Hi, we need a six-axis robot arm for die-casting shops. It stands on a ledge on top of the casting machine, right at the front edge, and takes hot parts out of the die below its own feet. Floor-mounted arms block the aisle there, and they can't reach down past their base. It has to carry 20 kg including the gripper, with the centre of gravity up to 100 mm ahead of the tool flange. Reach is 2010 mm from the first axis to the wrist centre, and it should get the wrist at least 1.2 m below the ledge. It must also be able to face any direction, because the trim press may stand behind it.

For cycle time I want at least 150 degrees a second from the three main axes and 350 from the wrist axes. Putting a part back in the same place within 0.1 mm is enough. The ledge gives you 550 mm front to back and 420 mm across, and the machine's frame allows 300 kg. It's a filthy place: heat, metal dust, release agent spray. So IP65 all over, and IP67 for the wrist. If power fails, the arm mustn't drop. If control is lost at full speed and load, the first axis must be caught before it tears its cables.

Grippers bolt to an ISO 9409-1-50-7-M6 flange, so that's fixed. Power is 400 V three-phase from a separate control cabinet, which isn't part of this job. Count on about 300 arms a year. Middle of the market on price: customers compare us with other industrial arms, but they pay for one that survives the foundry. How you make it and who supplies it is up to you.

# The design

**Getting past the ledge**

1. **Loads.** At full stretch the payload's centre lies 780 + 1123 = 1903 mm from the shoulder axis: 20 × 9.81 × 1.90 = 373 N m. With the arm's own weight I estimate 1080 N m at A2 and 370 N m at A3, both to be tested. At A4 and A5 the lever is 153 + 100 mm: 20 × 9.81 × 0.253 = 50 N m, plus about 2 N m of own weight.

2. **The shoulder stands ahead of the base.** With the shoulder over axis 1, a link pointing down would run into the ledge. The foot's front edge is 215 mm ahead of axis 1, and the link's half width at that level is about 93 mm, so the shoulder must be more than 308 mm ahead. I put it 360 mm ahead and 205 mm up, which leaves about 50 mm. The link hangs beside the column. Reach is 360 + 780 + 873 = 2013 mm, where 873 comes from an 860 mm forearm set off by 150 mm. That offset takes the wrist's drive shafts past the A3 reducer, whose flange radius is 88 mm.

**Turning all the way round, with cables**

3. **A1 has a hollow reducer and a motor to one side.** A motor on the axis would fill the space the leads need. A 28-tooth pinion drives a 92-tooth wheel on the reducer's input: 36.75 × 92/28 = 121:1. The gear pair's 0.12 mm backlash gives 0.12/92/36.75 × 2013 = 0.07 mm at the wrist. Behind the reducer it would give 2.6 mm, so the pair goes in front.

4. **A1 has a trailing stop.** A fixed stop as wide as the 26 mm finger, at 178 mm radius, would leave only about 343 degrees. Here the finger pushes a slider along a channel, up to 15 degrees either side of its middle, so travel is ±185 degrees. The slider then folds an aluminium crush tube with a 3.5 mm wall: about 63 kN × 50 mm = 3150 J. It has to take an estimated 1550 J in the moving arm, 2000 × 0.05/0.176 = 570 J from a drive that still pushes, and about 290 J in rotor and gears: 0.5 × 0.0017 × 422² = 151 J in rotor and pinion, 0.5 × 0.0165 × 128² = 135 J in wheel and reducer input. That makes 2410 J. A 3 mm wall folds at 49 kN and takes 2450 J, which leaves only 40 J, too little in hand for the last thing that stops a runaway arm. The 3.5 mm wall leaves 740 J, or 380 J if its force grows only with the metal in its section. At 63 kN the finger's root sees 63 000 × 11/4507 = 154 MPa, and the column's floor above it about as much; ductile iron yields at 250 MPa or more. The finger pushes 20.5 mm above the tube's middle, so the slider tips and lifts the channel with 63 × 20.5/40 = 32 kN. That bends the channel to roughly 400 MPa, too much for C45, so channel and slider are tempered 42CrMo4. The six M10 screws into the base are grade 12.9 and see at most 18 kN each across, 310 MPa, even without friction.

5. **Nine leads rise through a 60 mm tube.** Nothing grips them for at least 1.04 m, so 185 degrees of turn twists them by 178 degrees a metre. Outside, 40 and 28 mm conduits hang in free loops round A2 and A3, with moving bends of 125 and 90 mm.

**Drives**

6. **A2 and A3 have their motors on the axis.** Each 18-tooth pinion drives three crank gears in a cycloidal reducer, whose own bearings form the joint. No separate gearbox or joint bearing is needed.

7. **The A4 to A6 motors sit at the arm's tail.** Two 3.1 kg motors at the wrist centre would add 6.2 × 9.81 × 0.86 = 52 N m to A3 and put electrics in the spray. Three concentric shafts carry the drive forward: a 38 mm tube, a 20 mm tube and an 8 mm shaft. Mitre gears and a belt on each side of the fork take it to A5 and A6. At A6's peak, 60/50 = 1.2 N m gives 37 MPa in the thin shaft's 5.5 mm spline neck.

| Axis | Steady need, N m | Drive rated / peak | Motor × ratio, before losses | Speed, deg/s |
|---|---|---|---|---|
| A1 | acceleration only | 980 / 2000 | 11 × 121 = 1330 | 200 |
| A2 | 1080 | 1225 / 2500 | 12 × 133 = 1600 | 175 |
| A3 | 370 | 450 / 1000 | 5 × 127 = 635 | 190 |
| A4 | 52 | 63 / 130 | 1.6 × 75 = 120 | 430 |
| A5 | 52 | 63 / 130 | 1.6 × 80 = 128 | 430 |
| A6 | acceleration only | 25 / 60 | 1.6 × 50 = 80 | 630 |

The A1 bearing may take 3920 N m of tilting. It sees about 1080 + 116 kg × 9.81 × 0.36 = 1490 N m, plus the column's own share; at A2's peak, 2500 + 410 = 2910 N m, to which the arm's acceleration adds roughly 350. The A4 bearing may take 400 N m; the payload puts 20 × 9.81 × 0.597 = 117 N m on it and the wrist's weight roughly 60 more. That leaves 223 N m for acceleration, which the controller must keep to.

**Structure and sealing**

8. **Iron below the shoulder, aluminium beyond it.** Base and column are ductile iron: stiff and cheap where weight loads no lifting motor. Link, arm and wrist are A356. Even if A2's whole 2500 N m peak acted at the link's narrowest hollow section, stress would be roughly 20 MPa, so stiffness and castable walls set its size.

9. **What must stay dry is closed.** Motor, carrier and wrist pilots carry O-rings, covers have gaskets or O-rings, and shafts have lip seals. The well under the cable tube is open to a drain, and a sealed bulkhead parts it from the connectors. A 0.1 bar air supply keeps mist out of the arm. The mitre gears run in oil behind pressure-type seals.

**How the pieces are made, at 300 a year**

- Large housings: sand casting, then milling. Volume is too low for die-casting tools, and cores give the hollow sections. Walls need draft, and seats need machining stock.
- Gear cover and motor plate: milled from 6061-T6 plate, for accurate motor positions.
- Shafts, pulleys, cartridges, tool flange: turned; bearing seats on the shafts ground. The middle shaft's long bore is deep-drilled and honed to size.
- A1 wheel and pinion: hobbed in tempered 42CrMo4. A2 and A3 pinions: 16MnCr5, case-hardened.
- Stop channel and slider: milled from tempered 42CrMo4.
- Brackets, connector plate, box lid: laser-cut, the brackets also bent. Gaskets: cut from sheet.
- Bought: six servomotors with brakes and resolvers, six reducers, mitre gears, belts, bearings, seals, connectors, conduit clamps.

**Assembly and service**

1. Screw the A1 reducer and trailing stop to the base; add column, wheel, gear cover, cable tube, motor and the cable bracket with its resolver box.
2. Screw both main reducers to the link on the bench. Fit the link to the column, then the A2 motor; fit the arm to the link, then the A3 motor.
3. Build the wrist on the bench with its two inner shafts. Fit the outer shaft and belt housing from the tail, then slide the wrist in from the nose.
4. Add pulleys, belts, motor plate, motors and hood.
5. Feed the harness through A1. Connector plate, entry frame and leads go in and out as one unit.
6. Fill with oil and set the zeros with pins in the gauge holes.

Tail belts are tensioned from outside. Wrist belts are reached under two covers.

**Check against the brief**

- 20 kg, centre 100 mm ahead: steady torques are within rating on every axis; A2 has about 13 % to spare on an estimated load. To be tested.
- Reach 2010 mm: met, 2013 mm.
- 1.2 m below the ledge: met, 205 − (780 + 860) × cos 15° − 150 × sin 15° = −1418 mm with link and forearm in line, leaning 15 degrees forward to clear the machine.
- Any direction: met, ±185 degrees.
- 150 and 350 deg/s: met by the drive ratings, 175 and 430 at the slowest axes. Cycle time under load to be tested.
- 0.1 mm repeatability: to be tested. A1's gear pair can use 0.07 mm of it on reversal.
- 550 × 420 mm ledge: met by the robot, 479 × 370 mm including connectors. The cabinet's plugs are still to be chosen, to fit the 71 mm behind them.
- 300 kg: met at the design mass of 255 kg; the first arm gets weighed.
- IP65 and IP67: to be tested. The parts list must yet ask for IP65 motors and for IP67 output seals on the A4 to A6 reducers.
- Heat: open. The buyer must give the temperatures at ledge and die, to check motors, conduits and gaskets against.
- No drop on power failure: spring-closed brakes on all six motors; holding to be tested. Their order must state at least 1080/133 = 8.1 N m for A2, 370/127 = 2.9 N m for A3 and 52/75 = 0.7 N m for A4 and A5.
- A1 caught at full speed: to be tested. By the sum the crush tube takes 3150 J, against 2410 J that reach it. A1 may by then have turned 186 + 16 = 202 degrees, 194 a metre in the leads, which the cable maker must confirm. It must catch A1 in a test at full speed and load before any arm goes to a foundry. The blow also loads the bearings of A1 and the wrist sideways, so they are inspected after that test. A1 slows at 3.49²/(2 × 0.038/0.176) = 28 rad/s², so the payload tilts A4's bearing with 20 × 28 × 2.26 × 0.597 = 760 N m and the wrist's own mass with roughly 300 more, against 400 allowed. Before release its maker must allow that once, or a larger unit goes in.
- ISO flange and 400 V supply: met, seven M6 and a 6 mm pin hole on a 50 mm circle, 63 mm pilot, 31.5 mm recess; all motors are 400 V.
- Price: not costed; needs quotes for castings and bought units.

Trade-offs I accept:

- Past about 90 degrees on A2, facing forward, the elbow or its conduits would touch a flat machine front below the ledge; a straight arm, its forearm 150 mm nearer, touches sooner. The controller must fence that off.
- One turn of A4 shifts A5 by 360/80 = 4.5 degrees and A6 by 7.2, which the controller must correct.
- Crush tubes and buffers are renewed after a blow at speed.
- The fixed conduit bends before the elbow clamp are only two diameters.
- The middle shaft has just 1.8 mm of wall under its front keyseat; A5's peak, 130/80 = 1.6 N m, puts about 3 MPa on it.

design.py (build123d, millimetres) builds the pieces and their assembly, and ends with product, the parts list, where each made piece names the folder of its shop programs. Part 1 of 6:

FILE: design.py
"""Six-axis shelf-mounted foundry robot: 20 kg payload, 2010 mm reach, 255 kg."""

import math
from bisect import bisect
from functools import cache
from itertools import accumulate
from typing import NamedTuple

from build123d import *


# ---------------------------------------------------------------- axes and pose
SHOULDER_AHEAD, SHOULDER_HIGH = 360, 205
LINK_LENGTH = 780
ARM_OFFSET = 150
FOREARM_LENGTH = 860
FLANGE_REACH = 153
BASE_TURN, LINK_LEAN, ARM_DIP = 53, 32, 22
WRIST_BEND = 30

BASE = Rot(0, 0, BASE_TURN)
SHOULDER = Pos(0, -SHOULDER_AHEAD, SHOULDER_HIGH)
LINK = SHOULDER * Rot(-LINK_LEAN, 0, 0)
ELBOW = Pos(0, 0, LINK_LENGTH)
ARM = LINK * ELBOW * Rot(LINK_LEAN - ARM_DIP, 0, 0)
RAISED = Pos(0, 0, ARM_OFFSET)
FOREARM = ARM * RAISED
SWING = FOREARM * Pos(0, FOREARM_LENGTH, 0) * Rot(-WRIST_BEND, 0, 0)

# ---------------------------------------------------------------- shop standards
STOCK, THIN_STOCK, COPE_STOCK = 2.5, 1.6, 4  # machining stock on castings
DRAFT = math.tan(math.radians(1.5))
LEAD_IN = 0.5
SLIP = 0.04  # a pilot's clearance, off the shaft
TIGHT, PRESS = 0.01, 0.02  # interference: of a bearing on its shaft, and of a pin or a large outer ring in a casting
PLAY = 0.05  # running gap inside bought units
BACKLASH = 0.08
TOOLING_HOLE = 6.6  # holds a casting on the mill, and drains it in service
GASKET, GASKET_GAP = 1, 0.85
PITCH = {3: 0.5, 4: 0.7, 5: 0.8, 6: 1, 8: 1.25, 10: 1.5, 16: 2}
FINE_PITCH = 1
CLEARANCE = {3: 3.4, 4: 4.5, 5: 5.5, 6: 6.6, 8: 9, 10: 11}
HEAD = {3: 5.5, 4: 7, 5: 8.5, 6: 10, 8: 13, 10: 16}
COUNTERBORE = {3: 6.5, 4: 8, 5: 10, 6: 11, 8: 15, 10: 18}
POINT, JIG_POINT = math.tan(math.radians(20)), math.tan(math.radians(31))  # rise of a 140 and a 118 degree drill point
PILOT_DEPTH, CORD = 7, 2  # pilots that carry an O-ring, and its cord
SEAL_WIDTH, SEAL_DEPTH = 3, 1.5  # the groove squeezes the cord by a quarter
RING_STRETCH = 0.02  # keeps an O-ring in the groove of its pilot
CONE_DEEP, CONE_ANGLE = 2, 20  # the lead-in of a bore that such a ring enters: its mouth is wider than the ring
CONE_WIDE = CONE_DEEP * math.tan(math.radians(CONE_ANGLE))
MOTOR_PILOT = PILOT_DEPTH + 1  # leaves a land behind cone and ring, which centres the motor
BONDED = {5: (5.7, 10, 1), 8: (8.7, 16, 1), 10: (10.7, 16, 1.5)}  # bonded sealing washers: bore, outside, thickness
BONDED_SEAT = 17
WASHERS = {5: (5.3, 10, 1), 6: (6.4, 12, 1.6)}  # ISO 7089, hardened, under the heads of ring screws that bear on aluminium
LOCK_WASHERS = {5: (5.4, 9, 2.2), 8: (8.7, 13.5, 2.5)}  # wedge-locking pairs, under screws that clamp only a thin wall
SMALL_PIN, RING_PIN_LENGTH, PIN_SLIP = 4, 10, 0.02
DIAMOND_HEAD, DIAMOND_LAND, DIAMOND_ANGLE = 3.98, 1, 30  # a pilot centres each ring of screws, so its pin is relieved toward the axis and away from it, and only clocks the joint
ACCESS, ACCESS_CAP, ACCESS_CAP_HIGH = 16, 22, 3  # capped holes through which a key reaches the reducers' oil plugs
# Mastering: at A1 = 0, A2 = -90, A3 = 90 and A4 = A5 = A6 = 0 a gauge pin drops through two holes in line; A4 and A6 take a gauge with two small pins
GAUGE, GAUGE_DEEP, SMALL_GAUGE = 6, 8, 3


def across_x(x, y=0, z=0, way=1):
    return Plane((x, y, z), x_dir=(0, 1, 0), z_dir=(way, 0, 0))


def across_y(y, x=0, z=0, way=1):
    return Plane((x, y, z), x_dir=(1, 0, 0), z_dir=(0, way, 0))


def level(z, x=0, y=0, way=1):
    return Plane((x, y, z), x_dir=(1, 0, 0), z_dir=(0, 0, way))


def polar(radius, degrees):
    return radius * math.cos(math.radians(degrees)), radius * math.sin(math.radians(degrees))


def ring(count, diameter, start=0):
    return tuple(polar(diameter / 2, start + 360 * k / count) for k in range(count))


def corners(u, v):
    return (u, v), (-u, v), (-u, -v), (u, -v)


def oblong(width, high, radius, u=0, v=0):
    return tuple((u + du, v + dv, radius) for du, dv in corners(width / 2 - radius, high / 2 - radius))


class Screws(NamedTuple):
    """A set of screws. face: where the thread begins, its normal toward the heads; grip: from there to under the heads; pin: where a dowel clocks the joint."""

    size: int
    length: int
    grip: float
    points: tuple
    face: Plane = Plane.XY
    standard: str = "ISO4762"
    pin: tuple = ()

    @property
    def thread_depth(self):
        return math.ceil(self.length - self.grip + 1.5 * PITCH[self.size])

    @property
    def drill_depth(self):
        return self.thread_depth + 2 * PITCH[self.size]

    @property
    def on_washers(self):
        return self._replace(grip=self.grip + WASHERS[self.size][2])

    @property
    def on_lock_washers(self):
        return self._replace(grip=self.grip + LOCK_WASHERS[self.size][2])

    def moved(self, place):
        return self._replace(face=Plane(place * self.face.location))

    def within(self, place):
        """The same set in the coordinates of a piece that stands at place."""
        return self.moved(place.inverse())

    def spots(self, rise=0):
        return [self.face.location * Pos(u, v, rise) for u, v in self.points]


class Lug(NamedTuple):
    """A cast stop round an axis along x, between two radii and two angles. Its flanks lie back behind those angles by the height of their buffers, and lean by the draft."""

    inner: int
    outer: int
    start: float
    end: float
    foot: int
    top: int
    back: int = 0

    def on_flank(self, way, radius, inset):
        """(y, z) inside the flank at the start (way = -1) or the end (way = 1)."""
        angle = self.end if way > 0 else self.start
        (y, z), (dy, dz) = polar(radius, angle), polar(self.back + inset, angle - 90 * way)
        return y + dy, z + dz

    def seat(self, way, x):
        """Where a buffer sits on that flank."""
        angle = self.end if way > 0 else self.start
        middle = self.on_flank(way, (self.inner + self.outer) / 2, -abs(self.top - x) * DRAFT)
        return Plane((x, *middle), x_dir=(0, *polar(1, angle)), z_dir=(math.copysign(DRAFT, self.top - self.foot), *polar(1, angle + 90 * way)))


class Buffer(NamedTuple):
    """A polyurethane block that is struck end-on. Its sunk screw only keeps it in place."""

    width: int
    length: int
    high: int
    screw: Screws


# ---------------------------------------------------------------- base and axis 1
FOOT_WIDTH, FOOT_LENGTH, FOOT_THICK, FOOT_CORNER, FOOT_NOSE = 370, 430, 24, 62, 135  # the link arm swings down past the round front corners
FOOT_RIM = tuple((side * (FOOT_WIDTH / 2 - r), way * (FOOT_LENGTH / 2 - r), r) for way, r in ((1, FOOT_CORNER), (-1, FOOT_NOSE)) for side in (1, -1))
ANCHORS, ANCHOR_HOLE, ANCHOR_SEAT = tuple((side * u, v) for u, v in ((152, 176), (128, -152)) for side in (1, -1)), 22, 40  # for M20 anchor bolts
FOOT_PINS, FOOT_PIN = ((165, 0), (-165, 0)), 12
DRUM_RADIUS, DRUM_TOP = 140, 100
HUMP_WIDTH, HUMP_HIGH, HUMP_SEAT = 248, 66, 64  # connector housing at the rear
TUNNEL_WIDTH, TUNNEL_FLOOR, TUNNEL_ROOF, WELL, WELL_FLOOR = 204, 13, 51, 184, 10
PANEL_WIDTH, PANEL_HIGH, PANEL_THICK, PANEL_MIDDLE = 240, 62, 6, 32
PANEL_FACE = Plane((0, FOOT_LENGTH / 2, PANEL_MIDDLE), x_dir=(-1, 0, 0), z_dir=(0, 1, 0))
PANEL = PANEL_FACE.offset(GASKET_GAP).location
X30_AT, X30_WINDOW, X31_AT, X31_HOLE = (-38, 0), (82, 35), (34, 0), 20  # windows for Han 16B and M23 sockets
AIR_AT, EARTH_AT, EARTH_LUG = (60, 0), (80, 11), 2
# A bulkhead parts the connectors from the well; what runs down the cable tube leaves the well by its drain. The bulkhead's window passes the motors' plugs. The entry frame, which
# plugs it and takes the cables' pull, stands on two spacers of the connector plate: plate, frame and harness are made up on the bench, and go in and come out as one
BULKHEAD, BULKHEAD_THICK, BULKHEAD_WINDOW = 126, 12, (130, 34, 11)
BULKHEAD_FACE = across_y(BULKHEAD, z=PANEL_MIDDLE)
SPACER_LENGTH, SPACER_FLATS, SPACER_STUDS = 75, 8, Screws(5, 5, 0, ring(2, 184), level(0, way=-1))
ENTRY_FACE, ENTRY_EARS, ENTRY_THICK, ENTRY_SEAL, ENTRY_PLAY = SPACER_STUDS.face.offset(SPACER_LENGTH), oblong(198, 20, 6), 26, 20, 0.15
ENTRY_SCREWS = Screws(5, 16, 7, SPACER_STUDS.points, ENTRY_FACE)
# The leads through A1: power of A1 to A6, data, purge air and earth. Their diameters, their holes in the frame, and their radii and angles in the bundle
ENTRY_CABLES = (11, 11, 9, 8, 8, 8, 6, 6, 4)
ENTRY_HOLES = ((-44, -7), (-30, -7), (-30, 7), (-42, 7), (-18, 7), (-17, -7), (-6, -7), (4, 7), (14, -7))
BUNDLE = ((10, -10), (10, -78), (0, 0), (8.5, 53), (8.5, 110), (8.5, 219), (7.5, 165), (13.5, 190), (12, 140))
COIL_RADIUS, COIL_HIGH, COIL_START, COIL_ARC, COIL_BEND = 76, 27, 30, 270, 34  # the bundle's turn of slack in the well
WELL_DRAIN_FACE, WELL_DRAIN, WELL_DRAIN_DEEP = across_x(FOOT_WIDTH / 2, 30, 15), 12, 108
PANEL_SCREWS = Screws(4, 16, PANEL_THICK + GASKET_GAP, (*corners(112, 18), *corners(67, 25.5), *corners(22, 25.5)), PANEL_FACE)  # close enough to press the gasket all round
X30_SCREWS = Screws(4, 10, 4, tuple((X30_AT[0] + u, X30_AT[1] + v) for u, v in corners(51.5, 16)), level(PANEL_THICK))
X31_SCREWS = Screws(3, 8, 2.5, tuple((X31_AT[0] + u, X31_AT[1] + v) for u, v in corners(10, 10)), level(PANEL_THICK))
PANEL_EARTHS = [Screws(6, 8, EARTH_LUG, (EARTH_AT,), face) for face in (level(PANEL_THICK), level(0, way=-1))]  # for the cabinet's lead, and for the robot's

# Hollow cycloidal reducer, whose main bearing is allowed a tilting moment of 3920 N m
A1_SEAT, A1_FLANGE, A1_FLANGE_THICK, A1_CASE, A1_CASE_FOOT, A1_CASE_TOP = 76, 250, 20, 205, 54, 120
A1_CARRIER, A1_CARRIER_TOP, A1_INPUT, A1_HOLLOW, A1_RATIO = 180, 130, 106, 74, 36.75
A1_MODULE, A1_PINION_TEETH, A1_WHEEL_TEETH, A1_BACKLASH = 2, 28, 92, 0.12
A1_OFFSET = A1_MODULE * (A1_PINION_TEETH + A1_WHEEL_TEETH) / 2
WHEEL_FOOT, WHEEL_WIDTH, WHEEL_WEB, WHEEL_BORE, WHEEL_DISH = 158, 16, 8, 80, 160
A1_CASE_SCREWS = Screws(10, 35, A1_FLANGE_THICK, ring(12, 230, 15), level(A1_SEAT))
A1_CARRIER_SCREWS = Screws(10, 30, 13, ring(12, 154, 15), level(A1_CARRIER_TOP))
WHEEL_SCREWS = Screws(6, 20, WHEEL_WEB, ring(6, 93), level(WHEEL_FOOT))
TUBE_OUTER, TUBE_BORE, TUBE_FLANGE, TUBE_FLANGE_THICK, TUBE_SEAL = 70, 60, 94, 6, 85
A1_CASE_PLUG, A1_ACCESS = across_x(A1_CASE / 2 - 1, z=65), across_x(DRUM_RADIUS + 3, z=65)  # drains the reducer from its floor
A1_GAUGE_AT = (133, 0)

# ---------------------------------------------------------------- rotating column
COLUMN_FOOT, COLUMN_TOP = 104, 178
SKIRT_BORE, SKIRT_CEILING, CHAMBER, CHAMBER_FLOOR, COLUMN_BORE = 252, 123, 194, 154, 112
PINION_ROOM, PINION_ROOM_FLOOR = 74, 143
COVER_THICK = 26
COVER_TOP = COLUMN_TOP + COVER_THICK
COVER_RIM = ((0, 0, 119), (59, 179, 14), (-59, 179, 14))
COVER_SEAT = tuple((u, v, r + 3 + 7 * (k > 0)) for k, (u, v, r) in enumerate(COVER_RIM))
COVER_GROOVE = ((0, 0, 101), (0, A1_OFFSET, 41))  # the O-ring's way round wheel and pinion
COVER_SCREWS = Screws(8, 30, 17, (*(polar(109, a) for a in (20, 160, 205, 250, 290, 335)), (80, 105), (-80, 105)), level(COLUMN_TOP))
COVER_PINS, COVER_PIN = (polar(109, 0), polar(109, 228)), 6
SLOT_TRAVEL, SLOT_DEEP = 0.5, 12  # the cover's second pin stands in a short slot that points at the first
COVER_PLUG, A1_DRAIN = (70, -50), level(133, y=150, way=-1)
COVER_EARTH = PANEL_EARTHS[0]._replace(points=((-22, -66),), face=level(COVER_TOP))
TUBE_SCREWS = Screws(5, 16, TUBE_FLANGE_THICK, ring(4, 82, 45), level(COVER_TOP))
# Lofts along y: (y, z0, z1, x0, x1, fullness, parting)
NECK = [(-392, 110, 300, -92, 4, 3, 0), (-330, 92, 320, -98, 6, 3, 0), (-260, 98, 326, -100, 16, 3, 0), (-200, 106, 321, -98, 28, 3, 0), (-128, 112, 303, -94, 36, 3, 0)]
PAN = [(-262, 112, 170, -70, 8, 3, 0), (-210, 109, 182, -88, 52, 3.5, 0), (-160, 108, 180, -108, 90, 4, 0), (-100, 108, 175, -122, 116, 4.5, 0), (-50, 112, 168, -116, 116, 4.5, 0)]
STERN = [(50, 128, 183, -108, 108, 6, 0), (110, 129, 183, -104, 104, 6, 0), (160, 132, 183, -93, 93, 6, 0), (201, 137, 183, -82, 82, 6, 0)]
NECK_POCKET = [(-229, 128, 304, -84, 118, (6, 3), 0), (-190, 128, 300, -83, 118, (6, 3), 0), (-146, 128, 286, -80, 118, (6, 3), 0)]
RIDGE, RIDGE_SIDES = oblong(124, 34, 6, -222, 310), (-30, 12)  # the flat-topped rib along the neck
# Folded to A2 = -140 and A3 = 110, the robot is craned on 2 m slings by three hoist rings M16, on the neck's rib and on either side of the stern
LIFTING_SEAT = 36
LIFTING_POINTS = [Screws(16, 27, 0, ((0, 0),), face) for face in (level(324, sum(RIDGE_SIDES) / 2, -256), *(across_x(way * 92, 135, 154, way) for way in (1, -1)))]
BARREL_END, JOINT_GAP = -125, 3
GUARD_REACH, GUARD_FROM, GUARD_ARC = 58, 232, 92  # cradle under the A2 motor


# ---------------------------------------------------------------- motors
class Motor(NamedTuple):
    """A servomotor with brake and resolver. Its hollow shaft takes a shank with two flats; those of the main axes are tapers, which the centre screw draws tight."""

    flange: int
    flange_thick: int
    body: int
    pilot: int
    circle: int
    screw: int
    shield: int  # lengths from the flange face
    stator: int
    brake: int
    length: int
    cap: int
    shank: int
    flats: int
    centre_screw: int
    plug: int
    plug_at: int
    plug_foot: int
    taper: float = 0

    def screws(self, length):
        return Screws(self.screw, length, self.flange_thick, ring(4, self.circle, 45), level(0, way=-1))


A1_MOTOR = Motor(142, 14, 122, 130, 165, 10, 30, 165, 212, 245, 104, 15, 10, 5, 23, 190, 61, 1 / 10)
A2_MOTOR = A1_MOTOR._replace(shield=52, stator=236, brake=286, length=330, plug_at=262)
A3_MOTOR = Motor(106, 12, 104, 95, 115, 8, 24, 122, 166, 202, 88, 15, 10, 5, 23, 144, 52, 1 / 10)
WRIST_MOTOR = Motor(80, 8, 76, 70, 90, 5, 18, 96, 124, 154, 58, 10, 8, 4, 12, 139, 29)
SHAFT_NOSE, SHANK_LENGTH, FLATS_LENGTH, SOCKET_HIGH = 8, 24, 10, 10
FLATS_PLAY = 0.2  # the flats only back up the grip of taper or collar, and stay clear so that these seat
# The A6 shaft slides in a spline of its motor, whose spring holds it against its front bearing
SPLINE_MODULE, SPLINE_TEETH, SPLINE_LENGTH, SPLINE_NECK, END_ROOM = 0.5, 14, 18, 8, 1.5
SPRING_WIRE, SPRING_COIL, SPRING_TURNS, SPRING_FITTED = 0.8, 5.6, 7, 12
A1_DRIVE = Plane((0, A1_OFFSET, COVER_TOP), x_dir=(0, 1, 0), z_dir=(0, 0, -1)).location
A1_MOTOR_SCREWS = A1_MOTOR.screws(30).moved(A1_DRIVE)


# ---------------------------------------------------------------- axes 2 and 3
class MainJoint(NamedTuple):
    """A two-stage cycloidal reducer in its barrel. Depths count from the motor face. Inside"""

    motor: Motor
    motor_face: int
    barrel: int  # radius
    carrier: int
    carrier_circle: int
    carrier_screw: int
    case: int
    flange: int
    flange_front: int
    flange_back: int
    case_circle: int
    case_screw: int
    throat: int
    crank_teeth: int
    pins: int

    @property
    def face(self):
        return across_x(self.motor_face)

    @property
    def crank_offset(self):
        return CRANK_MODULE * (INPUT_TEETH + self.crank_teeth) / 2

    @property
    def drains(self):
        """Holes through the wall, outside the reducer's seal."""
        return tuple(polar(self.flange / 2 - 5, a) for a in (30, 150, 210, 330))

    @property
    def plug_depth(self):
        return (self.flange_front + self.flange_back) / 2

    def radial(self, x, radius, angle):
        """A plane that faces away from the axis."""
        return Plane((x, *polar(radius, angle)), x_dir=(1, 0, 0), z_dir=(0, *polar(1, angle)))

    @property
    def access_holes(self):
        return [self.radial(self.motor_face - self.plug_depth, self.barrel, angle) for angle in ACCESS_ANGLES[self]]

    @property
    def case_plugs(self):
        return [self.radial(self.motor_face - self.plug_depth, self.flange / 2 - 5, angle) for angle in ACCESS_ANGLES[self]]

    @property
    def gauge_holes(self):
        """In the barrel, and in the link's hub."""
        return [self.radial(GAUGE_X, radius, 180) for radius in (self.barrel, self.flange / 2 + 1)]

    @property
    def counterbore(self):
        return self.carrier_screw + 3

    @property
    def carrier_holes(self):
        """The carrier's screws, with their grip as far as their sealing washers."""
        return Screws(self.carrier_screw, 35, CARRIER_DEPTH - self.counterbore, ring(12, self.carrier_circle), self.face.offset(-CARRIER_DEPTH))

    @property
    def carrier_screws(self):
        return self.carrier_holes._replace(grip=self.carrier_holes.grip + BONDED[self.carrier_screw][2])

    @property
    def case_screws(self):
        grip = self.flange_back - self.flange_front
        return Screws(self.case_screw, 5 * self.case_screw, grip, ring(16, self.case_circle, 11.25), self.face.offset(-self.flange_back))

    @property
    def motor_screws(self):
        return self.motor.screws(30 if self.motor.screw > 8 else 25).moved(across_x(self.motor_face, way=-1).location)


A2 = MainJoint(A2_MOTOR, 6, 124, 172, 154, 10, 186, 220, 84, 106, 204, 8, 90, 60, 40)
A3 = MainJoint(A3_MOTOR, 4, 102, 132, 116, 8, 146, 176, 78, 96, 160, 6, 66, 44, 52)
CARRIER_DEPTH, CASE_SPIGOT, RIM_RISE, RIM_PROUD = 32, 9, 7, 8
CRANK_MODULE, INPUT_TEETH, CRANK_WIDTH, CRANK_ANGLE = 1, 18, 8, 15
A2_DRIVE = SHOULDER * Plane((A2.motor_face, 0, 0), x_dir=(0, 0, 1), z_dir=(-1, 0, 0)).location
A3_DRIVE = ARM * Plane((A3.motor_face, 0, 0), x_dir=(0, -1, 0), z_dir=(-1, 0, 0)).location
PLUG_THREAD, PLUG_SEAT, PLUG_DEPTH, PLUG_RING = 10, 16, 11, (10.2, 13.5, 1)  # M10 x 1 oil plugs on copper rings
A2_PLUGS = [level(SHOULDER_HIGH + way * 119, -18, -SHOULDER_AHEAD - 20, way) for way in (1, -1)]
A3_PLUGS = [across_y(-98, -19, way * 15, -1) for way in (1, -1)]

ACCESS_ANGLES = {A2: (90, 270), A3: (270,)}  # the plugs in the reducers' flanges stand behind these holes in the mastering pose
GAUGE_X = -110

# End stops are met just beyond the controller's limits. The buffers bear the drives' peak torque, and are renewed after a blow at speed
A1_RANGE, A2_RANGE, A3_RANGE, A5_RANGE, OVERRUN = (-185, 185), (-140, 110), (-138, 175), (-130, 130), 1
LARGE_BUFFER, SMALL_BUFFER = Buffer(40, 36, 30, Screws(8, 20, 8, ((0, 0),))), Buffer(18, 30, 18, Screws(4, 12, 5, ((0, 0),)))
A2_LUG, ABUTMENT_ARC = Lug(128, 168, 93, 111, -155, -101), 38
A2_MEETS = (A2_LUG.start + A2_RANGE[0] + 90 - OVERRUN, A2_LUG.end + A2_RANGE[1] + 90 + OVERRUN)
A2_ABUTMENTS = [A2_LUG._replace(start=start, end=start + ABUTMENT_ARC, foot=0, top=A2_LUG.top - LARGE_BUFFER.length, back=LARGE_BUFFER.high) for start in (A2_MEETS[0] - ABUTMENT_ARC, A2_MEETS[1])]
A2_SEATS = [abutment.seat(way, abutment.top + LARGE_BUFFER.length / 2) for abutment, way in zip(A2_ABUTMENTS, (1, -1))]
A3_LUG = Lug(96, 121, sum(A3_RANGE) / 2 - 7, sum(A3_RANGE) / 2 + 7, 0, -139)
A3_RIB = Lug(103, 121, A3_LUG.end + 90 - A3_RANGE[0] + OVERRUN, A3_LUG.start + 450 - A3_RANGE[1] - OVERRUN, -150, -113, SMALL_BUFFER.high)
A3_SEATS = [A3_RIB.seat(way, A3_RIB.top - SMALL_BUFFER.length / 2) for way in (1, -1)]
# A1 turns more than once round: a finger under the column pushes a slider along a curved channel on the base, to the end of its trail. There a crush tube folds under 63 kN over
# up to 50 mm and can take 3150 J. It has to take 2410 J: the arm at full reach, load and speed (1550 J), rotor and gears (290 J), and the drive's peak torque on the way (570 J). It is renewed after a blow
STOP_RADIUS, FINGER_WIDTH, FINGER_LENGTH, FINGER_FOOT = 178, 26, 40, 91
SLIDER_WIDTH, SLIDER_ARC, SLIDER_THICK, SLIDER_HIGH, SLIDER_PLAY = 46, 8, 10, 39, 0.4
STOP_NOSE, STOP_MEETS = 37, 9  # the finger meets the slider's nose so many degrees from its middle
TRAIL = A1_RANGE[1] + OVERRUN + STOP_MEETS - 180
CRUSH_SIZE, CRUSH_WALL, CRUSH_RADIUS, CRUSH_ARC = 25, 3.5, 176, 24
CRUSH_PLACES = [Rot(0, 0, way * (SLIDER_ARC + TRAIL + CRUSH_ARC / 2)) * Pos(0, CRUSH_RADIUS) for way in (1, -1)]
CRUSH_SCREW = Screws(5, 12, CRUSH_WALL, ((0, 0),)).on_lock_washers  # only keeps the tube in place; its holes start the fold
CHANNEL = Pos(0, 0, HUMP_SEAT)
CHANNEL_WIDTH, CHANNEL_HIGH, SLOT_ARC, END_BLOCK, CHANNEL_EAR = 64, 25, SLIDER_ARC + TRAIL + CRUSH_ARC, 11, (111, 191)
CHANNEL_HOLLOW, BLOCK_AT, LEDGE = 2 * STOP_RADIUS - CHANNEL_WIDTH, SLOT_ARC + END_BLOCK / 2, 35
CHANNEL_SCREWS = Screws(10, 30, 14, tuple((side * u, v) for u, v in (CHANNEL_EAR, *(polar(STOP_RADIUS + way * 16, 90 - BLOCK_AT) for way in (1, -1))) for side in (1, -1)))

# ---------------------------------------------------------------- link arm
LINK_PARTING = -153
# Lofts along the link: (from A2, y0, y1, x0, x1, fullness, parting)
LINK_ROWS = [(-125, -125, 125, -228, -139, (5, 2.4), LINK_PARTING), (60, -118, 118, -232, -140, (5, 2.8), LINK_PARTING),
             (150, -99, 99, -231, -141, (5, 3.6), LINK_PARTING), (280, -86, 86, -226, -142, (5, 4.2), LINK_PARTING),
             (470, -77, 77, -219, -143, (5, 4.2), LINK_PARTING), (630, -75, 75, -210, -144, (5, 3.8), LINK_PARTING),
             (720, -86, 86, -201, -144, (5, 3), LINK_PARTING), (873, -93, 93, -194, -144, (5, 2.4), LINK_PARTING)]
LINK_HOLLOW = [(-88, -88, 88, -212, -156, (5, 2.4), -170), (60, -96, 96, -219, -155, (5, 2.6), -170), (150, -84, 84, -219, -155, (5, 3.2), -170),
               (280, -73, 73, -214, -155, (5, 3.8), -170), (470, -64, 64, -207, -156, (5, 3.8), -170), (630, -62, 62, -198, -157, (5, 3.4), -170),
               (720, -66, 66, -189, -157, (5, 2.8), -170), (842, -64, 64, -182, -157, (5, 2.4), -170)]
CLAMP_FOOT, CLAMP_FOOT_THICK, CLAMP_RISE, CLAMP_PITCH, CLAMP_WIDTH = (64, 30), 6, 36, 24, 26
POWER_CONDUIT, SIGNAL_CONDUIT = 40, 28
POWER_BEND, SIGNAL_BEND = 125, 90  # the conduits' bends: over three diameters
# The rings of the clamps: their place across the clamp, and the conduit that they hold
SINGLE, TWIN, TRIPLE = ((0, SIGNAL_CONDUIT),), ((-CLAMP_PITCH, POWER_CONDUIT), (CLAMP_PITCH, SIGNAL_CONDUIT)), ((-45, SIGNAL_CONDUIT), (0, POWER_CONDUIT), (45, SIGNAL_CONDUIT))
LINK_PLUG = 8  # grub screws close the two tooling holes
LINK_PLUGS = [across_x(x, z=along, way=-1) for x, along in ((-228, 0), (-194, LINK_LENGTH))]
CLAMP_SCREWS = Screws(6, 16, CLAMP_FOOT_THICK, ((23, 0), (-23, 0)))
SHEET_CLAMP_SCREWS = CLAMP_SCREWS._replace(length=12)
LINK_CLAMPS = [Plane((x, -10, along), x_dir=(0, 0, 1), z_dir=(-1, 0, 0)) for x, along in ((-235, 165), (-222, 560))]
ELBOW_PAD = Plane((-200, 42, LINK_LENGTH + 10), x_dir=(0, 0, 1), z_dir=(-1, 0, 0))
LINK_PADS = [*LINK_CLAMPS, ELBOW_PAD]

# ---------------------------------------------------------------- arm
TAIL, NOSE = -110, 380
NOSE_FLANGE, NOSE_EDGE, NOSE_PILOT, NOSE_BORE = 146, 1.5, 104, 94
# Lofts along the forearm: (y, z0, z1, x0, x1, fullness, parting)
ARM_ROWS = [(TAIL - 6, 87, 213, -63, 63, 2, 0), (0, 87, 213, -62, 62, 2.2, 0), (120, 88, 211, -61, 61, 2.2, 0), (230, 92, 208, -58, 58, 2.1, 0),
            (280, 92, 208, -58, 58, 2, 0), (352, 77, 223, -73, 73, 2, 0), (NOSE + 6, 77, 223, -73, 73, 2, 0)]
ARM_HOLLOW = [(-88, 100, 200, -50, 50, 2, 0), (0, 104, 204, -53, 53, 2.2, 0), (120, 97, 202, -52, 52, 2.2, 0), (265, 101, 199, -49, 49, 2.1, 0), (352, 90, 210, -60, 60, 2, 0)]
KEEL = [(-52, 40, 140, -52, 4, 2.6, 0), (10, -30, 160, -72, 5, 3, 0), (80, -52, 172, -84, 6, 3, 0), (160, 12, 178, -70, 18, 2.6, 0), (250, 72, 176, -46, 24, 2.3, 0), (315, 104, 170, -26, 20, 2, 0)]
KEEL_HOLLOW = [(108, -14, 150, -70, -2, 2.8, -20), (160, 25, 150, -59, 8, 2.6, -20), (222, 70, 150, -43, 12, 2.3, -20)]
ARM_PAD_Y, ARM_PAD_TOP, ARM_PAD_WIDTH = 96, 218, 36
ARM_CLAMP = Plane((-ARM_PAD_WIDTH / 2, ARM_PAD_Y, ARM_PAD_TOP + DRAFT * ARM_PAD_WIDTH / 2), x_dir=(0, 1, 0), z_dir=(-DRAFT, 0, 1))

# Belt drives in the tail
BELT_PITCH, BELT_WIDTH, BELT_BACK = 5, 9, 1.6  # HTD 5M
GROOVE_DEPTH, GROOVE_RADIUS, GROOVE_FLARE, GROOVE_TIP = 2.2, 1.6, 6, 0.5
PULLEY_CONE = 2.5  # leads a motor's pulley into its belt
WINDOW, WINDOW_CAP = 42, 7  # opposite each of those pulleys, to guide its belt on and to feel its tension
SMALL_TEETH, LARGE_TEETH, TOOTH_LENGTH, PULLEY_FLANGE, DISC_THICK = 24, 36, 11, 43, 2
TAIL_CENTRES = 112.1
# Each belt is tensioned by a ball bearing on an eccentric, which presses on its back and is drawn at half its throw.
IDLER, THROW, STEM, ECCENTRIC_HEAD, ECCENTRIC_FLATS, ECCENTRIC_HIGH = "6002", 2.5, 9, 19, 17, 21
TAIL_TEETH, TAIL_IDLERS = (LARGE_TEETH, SMALL_TEETH), ((72, 24), (72, 19.5))  # of the A4 and the A5 shaft; along and across belts of 76 and 70 teeth
A4_MOTOR_ANGLE, A5_MOTOR_ANGLE = -55, 210
A4_MOTOR_AT, A5_MOTOR_AT = polar(TAIL_CENTRES, A4_MOTOR_ANGLE), polar(TAIL_CENTRES, A5_MOTOR_ANGLE)
HOUSING_DEEP, HOUSING_FLOOR, HOUSING_WALL, PLATE_THICK = 46, 8, 10, 15
HOUSING_RIM = ((0, 0, 70), (*A4_MOTOR_AT, 37), (*A5_MOTOR_AT, 37))
PLATE_RIM = ((0, 0, 72), *((x + u, z + v, 10) for x, z in (A4_MOTOR_AT, A5_MOTOR_AT) for u, v in corners(31, 31)))
TAIL_FACE = across_y(TAIL, z=ARM_OFFSET, way=-1)
RIM_FACE = TAIL_FACE.offset(HOUSING_DEEP)
PLATE_FACE = RIM_FACE.offset(GASKET_GAP)
HOOD_FACE = PLATE_FACE.offset(PLATE_THICK)
MOTOR_FACE, PULLEY_PASSAGE = HOOD_FACE.origin.Y, PULLEY_FLANGE + 5
A4_BELT, A5_BELT = -132.5, -147.5
# In the belt housing, whose z runs from the arm's tail: x along each belt, y toward its idler
TAIL_BELTS = [Pos(0, 0, TAIL - A4_BELT) * Rot(0, 0, A4_MOTOR_ANGLE) * Rot(180, 0, 0), Pos(0, 0, TAIL - A5_BELT) * Rot(0, 0, A5_MOTOR_ANGLE)]
TAIL_PIVOTS = [Pos(0, 0, -BELT_WIDTH / 2 - STEM) * Pos((belt * Pos(along - THROW, across)).position) * Rot(0, 0, angle)
               for belt, (along, across), angle in zip(TAIL_BELTS, TAIL_IDLERS, (A4_MOTOR_ANGLE, A5_MOTOR_ANGLE))]
STUD_THREAD, STUDS, STUD_PROUD, PIVOT_BOSS = Screws(5, 8, 0, ((-THROW, 0),), level(0, way=-1)), (25, 40), 8, 21
AIR_PASSAGE_AT, AIR_PASSAGE, HOUSING_SEAL = polar(36, 270), 5, 111
HOUSING_SCREWS = Screws(6, 20, HOUSING_FLOOR, ring(6, 96), TAIL_FACE)
HOUSING_PIN, HOUSING_BORE = polar(48, 90), 50  # the spigot centres the housing, so its pin stands in a short slot that points at the axis
PLATE_SCREWS = Screws(5, 20, 9 + GASKET_GAP, (*(polar(64.5, a) for a in (18, 72, 130)), (79, -35), (-90, -2), (-22, -105), (-52, -98)), RIM_FACE)
PLATE_PINS, PLATE_SLOT_DEEP = (polar(64.5, 100), (22, -115)), 9  # the plate's second pin stands in a short slot that points at the first
HOOD_OUTER, HOOD_WALL, HOOD_LENGTH, HOOD_EAR = 118, 5, 174, 7
HOOD_SLOT, HOOD_SPOT_FACE = oblong(44, 164, 10, 0, 70), 12  # the slot is open at the foot: the hood slides on over the locked plugs
HOOD_SCREWS = Screws(5, 16, HOOD_EAR, tuple(polar(65, a) for a in (40, 150, 238, 335)), Plane.XY)
PURGE_PORT = Screws(5, 5, 0, ((-14, -76),), level(PLATE_THICK))
# Motor flanges in arm coordinates
WRIST_DRIVES = {"A4": across_y(MOTOR_FACE, A4_MOTOR_AT[0], ARM_OFFSET + A4_MOTOR_AT[1]).location,
                "A5": across_y(MOTOR_FACE, A5_MOTOR_AT[0], ARM_OFFSET + A5_MOTOR_AT[1]).location,
                "A6": across_y(MOTOR_FACE, z=ARM_OFFSET).location}
WRIST_MOTOR_SCREWS = WRIST_MOTOR.screws(16)

# ---------------------------------------------------------------- wrist: all of it
BEARINGS = {"6000": (10, 26, 8), "6002": (15, 32, 9), "626": (6, 19, 6), "6004": (20, 42, 12), "6907": (35, 55, 10), "6808": (40, 52, 7), "6704": (20, 27, 4), "MR128": (8, 12, 3.5)}
OUTER_TUBE, OUTER_BORE, MIDDLE_TUBE, MIDDLE_BORE, CENTRE_SHAFT, SHAFT = 38, 26, 20, 12.02, 8, 10
TAIL_BEARING, TAIL_END_PLAY = TAIL + 4, 0.2  # the belt housing seats on the arm alone: its spigot stands clear of the bearing, which a spring holds against the arm's shoulder
HOUSING_SPIGOT = TAIL_BEARING - TAIL - TAIL_END_PLAY
FORK_FACE = 540
# A4: a hollow strain wave unit of size 32, whose crossed-roller bearing is allowed a tilting moment of 400 N m
A4_FLANGE, A4_FLANGE_THICK, A4_CASE, A4_PILOT, A4_LENGTH, A4_SPIGOT, A4_SOCKET = oblong(148, 120, 45), 12, 120, 100, 70, 70, 20
A4_RACE, A4_WAVE, A4_HUB, A4_CASE_SEAL = 92, 80, 46, 3
# The fork seats on the unit's flange alone: its recess is deeper than the unit's pilot, and its shoulder stands clear of the bearing, which a spring holds against that pilot
FORK_RECESS, FORK_SHOULDER = 4.5, 16.1
A4_RATIO, A5_RATIO, A6_RATIO = 50, 80, 50
WRIST_WALL = FORK_FACE - A4_LENGTH
WRIST_HOUSING, WRIST_FLANGE_THICK, WRIST_WALL_THICK, WRIST_THROAT = 118, 12, 10, 52
WRIST_SCREWS = Screws(6, 25, WRIST_FLANGE_THICK, ring(8, 132, 22.5), across_y(NOSE), pin=polar(66, 90))
A4_CASE_SCREWS = Screws(6, 20, WRIST_WALL_THICK, ring(8, 80, 22.5), across_y(WRIST_WALL, way=-1), pin=polar(40, 90))
FORK_SCREWS = Screws(6, 25, A4_FLANGE_THICK, tuple(polar(66, side + a) for side in (0, 180) for a in (-42, -14, 14, 42)), across_y(FORK_FACE, way=-1), pin=polar(66, 0))
BEVEL_MODULE, BEVEL_TEETH, BEVEL_FACE, BEVEL_HUB, BEVEL_MOUNT, BEVEL_KEY = 1.5, 24, 8, 28, 34, 25
BEVEL_NOSE, HOLLOW_BEVEL_BORE = 13, 18
A5_CROSS, A6_CROSS = FOREARM_LENGTH - 230, FOREARM_LENGTH - 160
IDLER_AT, A5_IDLER, A6_IDLER, IDLER_ROOM = 746, 12, 11, 22  # along the forearm, and across belts of 117 and 90 teeth
FORK_GAP, FORK_SEAT, FORK_RIM, CROTCH = 62, 73, 85, 752
TINE_WALL = FORK_SEAT - FORK_GAP
FORK_ROWS = [(FORK_FACE - 5, -61, 61, -75, 75, 2.8, 0), (560, -60, 60, -82, 82, 3.2, 0), (592, -55, 55, -101, 101, 4.2, 0), (700, -53, 53, -103, 103, 4.5, 0),
             (760, -53, 53, -103, 103, 4.5, 0), (820, -66, 66, -103, 103, 5, 0), (FOREARM_LENGTH + 70, -70, 70, -103, 103, 5, 0)]
FORK_HOLLOW = [(566, -36, 36, -46, 46, 2.8, 0), (606, -41, 41, -60, 60, 4, 0), (680, -41, 41, -60, 60, 4, 0), (731, -40, 40, -60, 60, 4, 0)]
# The mitre gears run in oil, ISO VG 150. The fork holds 1.05 l and the swing housing 0.17 l, four fifths of their rooms, so that each pair dips in every attitude.
# Warming by 50 K makes 0.35 bar in them, for which their shaft seals are of the pressure type. Turned over by A4, both drain by their plugs.
FORK_PLUGS, SWING_PLUG = [level(50, 38, y) for y in (A5_CROSS - 15, A6_CROSS)], level(50, 10)
PLUG_FLATS, PLUG_FLAT_END = [oblong(40, 40, 10, plane.origin.Y, plane.origin.Z + 20) for plane in FORK_PLUGS], 26  # milled in from the side
FORK_PLUG_DEEP, SWING_PLUG_DEEP = 16, 28
CROSS_SEAL, MIDDLE_SEAL, CENTRE_SEAL = (12, 22, 7), (MIDDLE_TUBE, 35, 7), (CENTRE_SHAFT, 14, 4)
CARTRIDGE_FLANGE, CARTRIDGE_FLANGE_THICK, CARTRIDGE_SPIGOT = 73, 5, 54
PULLEY_FOOT = FORK_SEAT + CARTRIDGE_FLANGE_THICK
PULLEY_BOSS, BELT_BAND, COVER_ROOM = 3, 27, 98
WRIST_BELT = PULLEY_FOOT + PULLEY_BOSS + TOOTH_LENGTH / 2
CARTRIDGE_SCREWS = Screws(4, 12, CARTRIDGE_FLANGE_THICK, ring(4, 64), level(FORK_SEAT), "ISO7380")
PULLEY_TOP = PULLEY_FOOT + PULLEY_BOSS + TOOTH_LENGTH
SHAFT_END, THREAD_SUNK = PULLEY_TOP - 1, 3  # the thread begins inside the shaft, so that the pulley's screw has a length to stretch
PULLEY_SCREW = Screws(4, 12, PULLEY_TOP + DISC_THICK - SHAFT_END + THREAD_SUNK, ((0, 0),), level(SHAFT_END - THREAD_SUNK), "ISO7380")
CROSSES = [across_x(0, A5_CROSS, way=-1).location, across_x(0, A6_CROSS).location, across_x(0, FOREARM_LENGTH).location]
A5_INPUT = across_x(0, FOREARM_LENGTH, way=-1).location
# The head of each cover screw lies in a notch that opens to the cover's edge: (along the forearm, across it, the notch's angle)
NOTCHES = ((584, 0, 180), *((u, way * v, way * 90) for u, v in ((665, 38), (770, 38)) for way in (1, -1)), *((FOREARM_LENGTH + polar(58, a)[0], polar(58, a)[1], a) for a in (-120, -45, 45, 120)))
NOTCH_WIDTH, NOTCH_LENGTH, NOTCH_DEEP = 10, 15, 14
WRIST_COVER_SCREWS = Screws(4, 12, 4.5, tuple(notch[:2] for notch in NOTCHES), across_x(FORK_RIM))
NOTCH_FLOOR = WRIST_COVER_SCREWS.face.offset(WRIST_COVER_SCREWS.grip)
SIDES = (Location(), Rot(0, 180, 0))
IDLER_SCREWS = [Screws(5, 30, ECCENTRIC_HIGH, ((IDLER_AT, across),), across_x(FORK_SEAT), "ISO7380").moved(side) for across, side in zip((A6_IDLER, A5_IDLER), SIDES)]
# A5: a strain wave unit of size 25; A6: one of size 20
A5_FLANGE, A5_CASE, A5_RACE, A5_WAVE, A5_WAVE_WIDTH = 104, 86, 76, 63, 18
A6_FLANGE, A6_CASE, UNIT_OUTPUT = 86, 66, 56
SWING_RADIUS, SWING_SIDE, SWING_NOSE, SWING_END = 52, 60, 88, 104
A5_OUTPUT_FACE, A5_WALL, A5_RECESS = 34, 26, 90
PIVOT_SEAL, A4_FACE_SEAL, A5_FACE_SEAL = (40, 52, 5), 74, 49
PIVOT_BEARING = SWING_SIDE - PIVOT_SEAL[2] - BEARINGS["6808"][2]
TINE_SEAL = FORK_SEAT - 4
A5_CASE_SCREWS = Screws(4, 12, CARTRIDGE_FLANGE_THICK, ring(8, 95), level(FORK_SEAT), pin=polar(47.5, 22.5))
SWING_SCREWS = Screws(5, 16, A5_OUTPUT_FACE - A5_WALL, ring(8, 40, 22.5), across_x(-A5_OUTPUT_FACE), pin=polar(20, 180))
A6_FLANGE_THICK, A6_CASE_FOOT, A6_OUTPUT_FACE = 8, 72, 134
A6_CASE_SCREWS = Screws(4, 16, A6_FLANGE_THICK, ring(8, 77, 22.5), level(SWING_END), pin=polar(38.5, 0))
A5_GAUGE_AT = 46
A5_GAUGE = level(SWING_RADIUS, -A5_GAUGE_AT)
# The nose of the swing housing meets a buffer on either slope of a gable in the fork's crotch.
GABLE_SLOPE, GABLE_WIDTH, GABLE_HIGH, GABLE_BUFFER = 180 - A5_RANGE[1] - OVERRUN, 40, 38, 85
GABLE_BACK = SWING_NOSE / 2 + SMALL_BUFFER.high
A5_SEATS = [Plane(Pos(0, FOREARM_LENGTH, 0) * side * Rot(-GABLE_SLOPE, 0, 0) * Pos(0, -GABLE_BUFFER, -GABLE_BACK) * Rot(0, 0, 90)) for side in SIDES]
A6_AXIS = across_y(0).location
# Tool flange to ISO 9409-1-50-7-M6
FLANGE_PILOT, FLANGE_RECESS, FLANGE_RECESS_DEEP, FLANGE_PIN, FLANGE_SKIRT = 63, 31.5, 6, 6, 3
FLANGE_GAUGE = across_y(-FLANGE_PILOT / 2, z=A6_OUTPUT_FACE + 3, way=-1)
FLANGE_PIN_AT, *FLANGE_HOLES = ring(8, 50, -90)
TOOL_SCREWS = Screws(6, 8, 0, tuple(FLANGE_HOLES), level(FLANGE_REACH))
FLANGE_SCREWS = Screws(4, 20, 14, ring(8, 46, 22.5), level(A6_OUTPUT_FACE))
# Keys to DIN 6885: width, height, length, depth in the shaft
CENTRE_KEY, SMALL_KEY, TUBE_KEY = (2, 2, 10, 1.2), (3, 3, 10, 1.8), (5, 3, 12, 1.8)
BEVEL_KEYS = {CENTRE_SHAFT: CENTRE_KEY, SHAFT: SMALL_KEY, HOLLOW_BEVEL_BORE: CENTRE_KEY}  # by the gear's bore
CLIPS = {15: (14.3, 1), 20: (19, 1.2)}  # DIN 471, by shaft: groove, thickness
WAVE_SPRING, STACK_SPRING = (35, 41, 1.5), (9.8, 11.8, 3.5)  # bore, outside, working height

# ---------------------------------------------------------------- brackets and resolver box
SHEET, BEND_RADIUS, CORNER_CLIP = 6, 8, 8
POST_Y, POST_LEFT, POST_RIGHT, POST_TOP, FLANGE_HIGH, CLAMP_MARGIN = 34, -118, -50, 536, 40, 35
BRACKET_FRONT, BOX_WALL_X = -28, -158
BRACKET_SCREWS = Screws(8, 25, SHEET, ((-68, -8), (-92, 8)), level(COVER_TOP)).on_lock_washers
POST_CLAMP = Plane((POST_RIGHT + BEND_RADIUS + SHEET, 125, POST_TOP - FLANGE_HIGH / 2), x_dir=(0, -1, 0), z_dir=(1, 0, 0))  # points rearward, past the link arm's sweep
LEAD_CLAMP = Plane((-100, POST_Y, 400), x_dir=(0, 0, -1), z_dir=(0, -1, 0))
BOX_WIDTH, BOX_HIGH, BOX_DEEP, BOX_WALL, BOX_CORNER, LID_THICK = 130, 140, 56, 6, 12, 5
BOX = Plane((BOX_WALL_X - SHEET, BRACKET_FRONT + BOX_WIDTH / 2, 278), x_dir=(0, -1, 0), z_dir=(-1, 0, 0)).location
BOX_SCREWS = Screws(5, 12, SHEET, corners(36, 24), level(0, way=-1))
LID_CORNERS, LID_MIDDLES = corners(BOX_WIDTH / 2 - 9, BOX_HIGH / 2 - 9), (*ring(2, BOX_WIDTH - 2 * BOX_WALL), *ring(2, BOX_HIGH - 2 * BOX_WALL, 90))
LID_SCREWS, LID_BOSS = Screws(4, 16, LID_THICK + GASKET_GAP, (*LID_CORNERS, *LID_MIDDLES), level(BOX_DEEP)), 5
BOARD_SIZE, BOARD_THICK, BOARD_LEVEL = (98, 106), 1.6, 18
BOX_BOSS_TOP = 13  # stays 3 mm under the solder pins of the sockets
BOARD_SCREWS = Screws(3, 8, BOARD_THICK, corners(43, 41), level(BOARD_LEVEL))
GLAND_FACE, GLAND_DEEP = across_y(BOX_HIGH / 2), 14
GLANDS = (*((u, -42) for u in (-33, -11, 11, 33)), *((u, -23) for u in (-22, 0, 22)))
SIGNAL_CLAMP = Plane((-280, 140, 360), x_dir=(0, 0, -1), z_dir=(0, 1, 0))  # outside the link arm, in the plane of the loops that follow A2
# The bright clamp stands on the link's head, outside the plane through which the arm's tail swings, and is turned toward the forearm
ELBOW_BEND, ELBOW_FOLD, ELBOW_CLAMP_AT, ELBOW_LEAF_WIDTH = -22, 67, (130, 75), 44
ELBOW_FLANGE = Pos(0, ELBOW_BEND, SHEET + BEND_RADIUS) * Rot(180 - ELBOW_FOLD, 0, 0) * Pos(0, 0, SHEET + BEND_RADIUS)
ELBOW_CLAMP = Plane(ELBOW_PAD.location * ELBOW_FLANGE * Pos(*ELBOW_CLAMP_AT) * Rot(0, 0, 90))

# ================================================================ modelling helpers
def outline_at(x, y0, y1, z0, z1, n, mid, slope, side):
    """The outline across X at x: y0 to y1 wide at height mid, z0 to z1 high. n: 2 an ellipse, 3 full, 6 nearly square; (above, below) if they differ. Both halves lean in from mid by slope, the draft."""
    y, half, edges = (y0 + y1) / 2, (y1 - y0) / 2, []
    for high, power in zip((z1 - mid, z0 - mid), n if isinstance(n, tuple) else (n, n)):
        if abs(high) < 1e-6:
            edges.append(Edge.make_line((x, y1, mid), (x, y0, mid)))
            continue
        lean = min(slope * abs(high), 0.6 * half)
        turns = [k * math.pi / 400 for k in range(401)]
        rise = [abs(math.sin(t)) ** (2 / power) if 0 < k < 400 else 0 for k, t in enumerate(turns)]
        fine = [Vector(x, y + (half - lean * r) * math.copysign(abs(math.cos(t)) ** (2 / power), math.cos(t)), mid + high * r) for t, r in zip(turns, rise)]
        run = [0, *accumulate((b - a).length for a, b in zip(fine, fine[1:]))]
        spots = [(bisect(run, s := run[-1] * k / 12) - 1, s) for k in range(1, 12)]
        points = [fine[0], *(fine[i] + (fine[i + 1] - fine[i]) * ((s - run[i]) / (run[i + 1] - run[i])) for i, s in spots), fine[-1]]
        ways = [Vector(0, -lean, way * high).normalized() * (run[-1] / 12) for way in (1, -1)]
        edges.append(Edge.make_spline(points, ways, parameters=list(range(13)), scale=False))
    return Wire([edges[side < 0], Edge.make_line((x, y0, mid), (x, y1, mid))] if side else edges)


def rounded(s, depth, how):
    """Rows that close the end s over depth: a "dome", a barrel about "y" or "z" (which narrows at its tip, for draft), or "flat" with an edge of that radius."""
    x, y0, y1, z0, z1, n, mid = s
    y, out = (y0 + y1) / 2, []
    for f in (0.12, 0.2, 0.3, 0.4, 0.5, 0.6, 0.7, 0.8, 0.87, 0.93, 0.97, 0.99, 1):
        fy, fz = {"dome": (f, f), "y": (1, f), "z": (f, 1 - (1 - f) ** 4 * 1.3), "flat": (1, 1)}[how]
        edge = abs(depth) * (1 - f) * (how == "flat")
        out.append((x + depth * (1 - math.sqrt(1 - f * f)), y + (y0 - y) * fy + edge, y + (y1 - y) * fy - edge, mid + (z0 - mid) * fz + edge, mid + (z1 - mid) * fz - edge, n, mid))
    return out


def even(rows):
    """Rows at even steps, on curves that pass through the given ones and never overshoot them: a loft through uneven sections bulges."""
    flat = [(*r[:5], *(r[5] if isinstance(r[5], tuple) else (r[5], r[5])), r[6]) for r in rows]
    steps = [math.hypot(b[0] - a[0], max(abs(v - u) for u, v in zip(a[1:5], b[1:5]))) for a, b in zip(flat, flat[1:])]
    rates = [[(v - u) / h for u, v in zip(a, b)] for a, b, h in zip(flat, flat[1:], steps)]
    slopes = [rates[0], *([2 * p * q / (p + q) if p * q > 0 else 0 for p, q in zip(a, b)] for a, b in zip(rates, rates[1:])), rates[-1]]
    out, count = [], min(max(round(sum(steps) / 15), 20), 40)
    for i in range(count):
        s, k = i * sum(steps) / (count - 1), 0
        while k < len(steps) - 1 and s > steps[k]:
            s, k = s - steps[k], k + 1
        t, h = s / steps[k], steps[k]
        r = [(1 + 2 * t) * (1 - t) ** 2 * a + t * (1 - t) ** 2 * h * p + t * t * (3 - 2 * t) * b + t * t * (t - 1) * h * q for a, b, p, q in zip(flat[k], flat[k + 1], slopes[k], slopes[k + 1])]
        out.append((*r[:5], (r[5], r[6]), r[7]))
    return out


def laid(rows, wall, start, end, past):
    rows = [(*r[:5], r[5] if len(r) > 5 else 2.5, r[6] if len(r) > 6 else (r[3] + r[4]) / 2) for r in rows]
    if wall:
        slope = lambda k, i: (rows[min(k + 1, len(rows) - 1)][i] - rows[max(k - 1, 0)][i]) / (rows[min(k + 1, len(rows) - 1)][0] - rows[max(k - 1, 0)][0])
        rows = [(r[0], *(r[i] + wall * math.hypot(1, slope(k, i)) * (1 if i % 2 else -1) for i in range(1, 5)), *r[5:]) for k, r in enumerate(rows)]
    for way, how in ((1, start), (-1, end)):
        first, rest = (rows[0], rows[1:]) if way > 0 else (rows[-1], rows[-2::-1])
        first = (first[0] + way * (wall if how else -past * bool(wall)), *first[1:])
        rows = ((rounded(first, way * max(how[0] - wall, 1), how[1]) if how else [first]) + rest)[::way]
    return even(rows)


def body(rows, wall=0.0, start=None, end=None, side=0, past=1.0, draft=1.5, at=Plane.XY):
    """A smooth solid along X through rows (x, y0, y1, z0, z1, n, mid); n and mid may be left off; mid = z0 (a flat bottom) is for solid bodies with square or dome ends only.
    start, end: (depth, "dome", "y", "z" or "flat") closes that end inside the first or last x, round or with an edge radius, and the next row lies further in than depth; None cuts it square and leaves it open.
    With wall: the room inside, which runs past an open end. side: 1 or -1 gives only what lies above or below mid; a room then reaches 1 past it, so that a half shell is the one less the other. at: where X, Y and Z lie."""
    rows = [(*r[:6], r[6] - side * bool(wall)) for r in laid(rows, wall, start, end, past)]
    near = [(rows[max(k - 1, 0)], rows[min(k + 1, len(rows) - 1)]) for k in range(len(rows))]
    steep = [min(math.hypot(1, max(abs(b[1] - a[1]), abs(b[2] - a[2])) / (b[0] - a[0])), 4) for a, b in near]
    return Solid.make_loft([at * outline_at(*r, math.tan(math.radians(draft)) * s, side) for r, s in zip(rows, steep)])


ALONG_Y = Plane((0, 0, 0), x_dir=(0, 1, 0), z_dir=(1, 0, 0))
ALONG_Z = Plane((0, 0, 0), x_dir=(0, 0, 1), z_dir=(1, 0, 0))
CUT = Mode.SUBTRACT


def polygon(points, plane=Plane.XY):
    return Face(Wire.make_polygon([plane.from_local_coords((*p, 0)[:3]) for p in points]))


def spun(profile, plane=Plane.XY):
    """The solid of a (radius, height) profile about the plane's normal."""
    return Solid.revolve(polygon([(r, 0, h) for r, h in profile], plane), 360, Axis(plane.origin, plane.z_dir))


def turn(profile, plane=Plane.XY, mode=Mode.ADD, arc=360):
    """Revolves a (radius, height) profile about the plane's normal. A third number rounds that corner."""
    section = polygon([(r, 0, h) for r, h, *_ in profile], plane)
    for r, h, radius in (corner for corner in profile if len(corner) > 2):
        section = section.fillet_2d(radius, section.vertices().sort_by_distance(plane.from_local_coords((r, 0, h)))[:1])
    revolve(section, Axis(plane.origin, plane.z_dir), arc, mode=mode)


def disc(diameter, low, high, plane=Plane.XY, mode=Mode.ADD, hole=0):
    turn([(hole / 2, low), (diameter / 2, low), (diameter / 2, high), (hole / 2, high)], plane, mode)


def face_off(plane, depth=10):
    """Takes away what stands above the plane, up to that depth."""
    slab(oblong(2000, 2000, 1), plane, 0, depth, CUT)


def blend(radius):
    """Fillets the seam that the last cast body made."""
    fillet(edges(Select.NEW), radius)


def boss(diameter, foot, top, plane=Plane.XY):
    """A cast boss, drafted toward its top, where it has that diameter."""
    turn([(0, foot), (diameter / 2 + abs(top - foot) * DRAFT * 1.5, foot), (diameter / 2, top), (0, top)], plane)


def bore(plane, diameter, depth, sealed=False):
    """A seat sunk into the plane, with a lead-in: the long cone, if an O-ring seals in it."""
    r, (wide, deep) = diameter / 2, (CONE_WIDE, CONE_DEEP) if sealed else (LEAD_IN, LEAD_IN)
    turn([(0, 0), (r + wide, 0), (r, -deep), (r, -depth), (0, -depth)], plane, CUT)


def sink(plane, points, profile):
    """The same hole at each point."""
    hole = spun(profile)
    add([hole.moved(plane.location * Pos(u, v)) for u, v in points], mode=CUT)


def drill(plane, points, diameter, depth, point=0):
    sink(plane, points, [(0, 0), (diameter / 2, 0), (diameter / 2, -depth), (0, -depth - point * diameter / 2)])


def thread_profile(size, pitch, thread, drilled, point):
    core = (size - pitch) / 2
    return [(0, 0), (size / 2, 0), (size / 2, -thread), (core, -thread), (core, -drilled), (0, -drilled - point * core)]


def tap(screws, through=0, point=POINT):
    """The tapped holes of a set of screws: blind, or through that thickness. Their dowel is pressed in on this side."""
    if screws.pin:
        drill(screws.face, [screws.pin], SMALL_PIN - PRESS, RING_PIN_LENGTH / 2 + 1, point)
    if through:
        drill(screws.face, screws.points, screws.size, through)
    else:
        sink(screws.face, screws.points, thread_profile(screws.size, PITCH[screws.size], screws.thread_depth, screws.drill_depth, point))


def clear(screws, counterbore=0, across=0):
    """The clearance holes of a set of screws, counterbored that far above the heads' seat; across: for washers wider than the heads."""
    r, wide, top = CLEARANCE[screws.size] / 2, (across or COUNTERBORE[screws.size]) / 2, screws.grip + counterbore
    sink(screws.face, screws.points, [(0, 0), (r, 0), (r, screws.grip), *([(wide, screws.grip), (wide, top)] if counterbore else []), (0, top)])
    if screws.pin:
        drill(screws.face.offset(screws.grip), [screws.pin], SMALL_PIN + PIN_SLIP, screws.grip)


def oil_port(plane, depth, point=POINT):
    drill(plane.offset(15), [(0, 0)], PLUG_SEAT, 15)
    sink(plane, [(0, 0)], thread_profile(PLUG_THREAD, 1, PLUG_DEPTH, depth, point))


def tangent(a, b):
    """From circle (u, v, r) to circle, anticlockwise: (angle of its normal, first circle, next circle)."""
    return (math.atan2(b[1] - a[1], b[0] - a[0]) - math.acos((a[2] - b[2]) / math.dist(a[:2], b[:2]))) % math.tau, a, b


def tangents(circles):
    """The outer tangents round circles."""
    def outermost(angle, a, _):
        reach = [u * math.cos(angle) + v * math.sin(angle) + r for u, v, r in (a, *circles)]
        return max(reach) < reach[0] + 1e-6

    return sorted(side for a in circles for b in circles if math.dist(a[:2], b[:2]) > abs(a[2] - b[2]) and outermost(*(side := tangent(a, b))))


def enclosed(sides, grow, plane):
    """The face inside a band along these tangents. A circle of negative radius presses on the band from outside."""
    def on(circle, angle):
        return plane.from_local_coords((circle[0] + (circle[2] + grow) * math.cos(angle), circle[1] + (circle[2] + grow) * math.sin(angle), 0))

    rim = []
    for (angle, a, b), (after, _, _) in zip(sides, sides[1:] + sides[:1]):
        wrap = (after - angle) % math.tau - math.tau * (b[2] < 0)
        rim += [Edge.make_line(on(a, angle), on(b, angle)), Edge.make_three_point_arc(on(b, angle), on(b, angle + wrap / 2), on(b, after))]
    return Face(Wire(rim))


def hull(circles, grow=0, plane=Plane.XY):
    """The face that a band round the circles (u, v, r) encloses."""
    return enclosed(tangents(circles), grow, plane)


def slab(circles, plane, low, high, mode=Mode.ADD, grow=0):
    extrude(hull(circles, grow, plane.offset(low)), high - low, dir=plane.z_dir, mode=mode)


def drafted(circles, plane, *levels, mode=Mode.ADD):
    """A cast block through levels of (height, growth of the outline)."""
    loft([hull(circles, grow, plane.offset(high)) for high, grow in levels], ruled=True, mode=mode)


def cast_lug(lug, axis):
    outline = tuple((*lug.on_flank(way, radius, 3), 3) for way in (-1, 1) for radius in (lug.inner + 3, lug.outer - 3))
    drafted(outline, axis, (lug.foot, abs(lug.top - lug.foot) * DRAFT), (lug.top, 0))
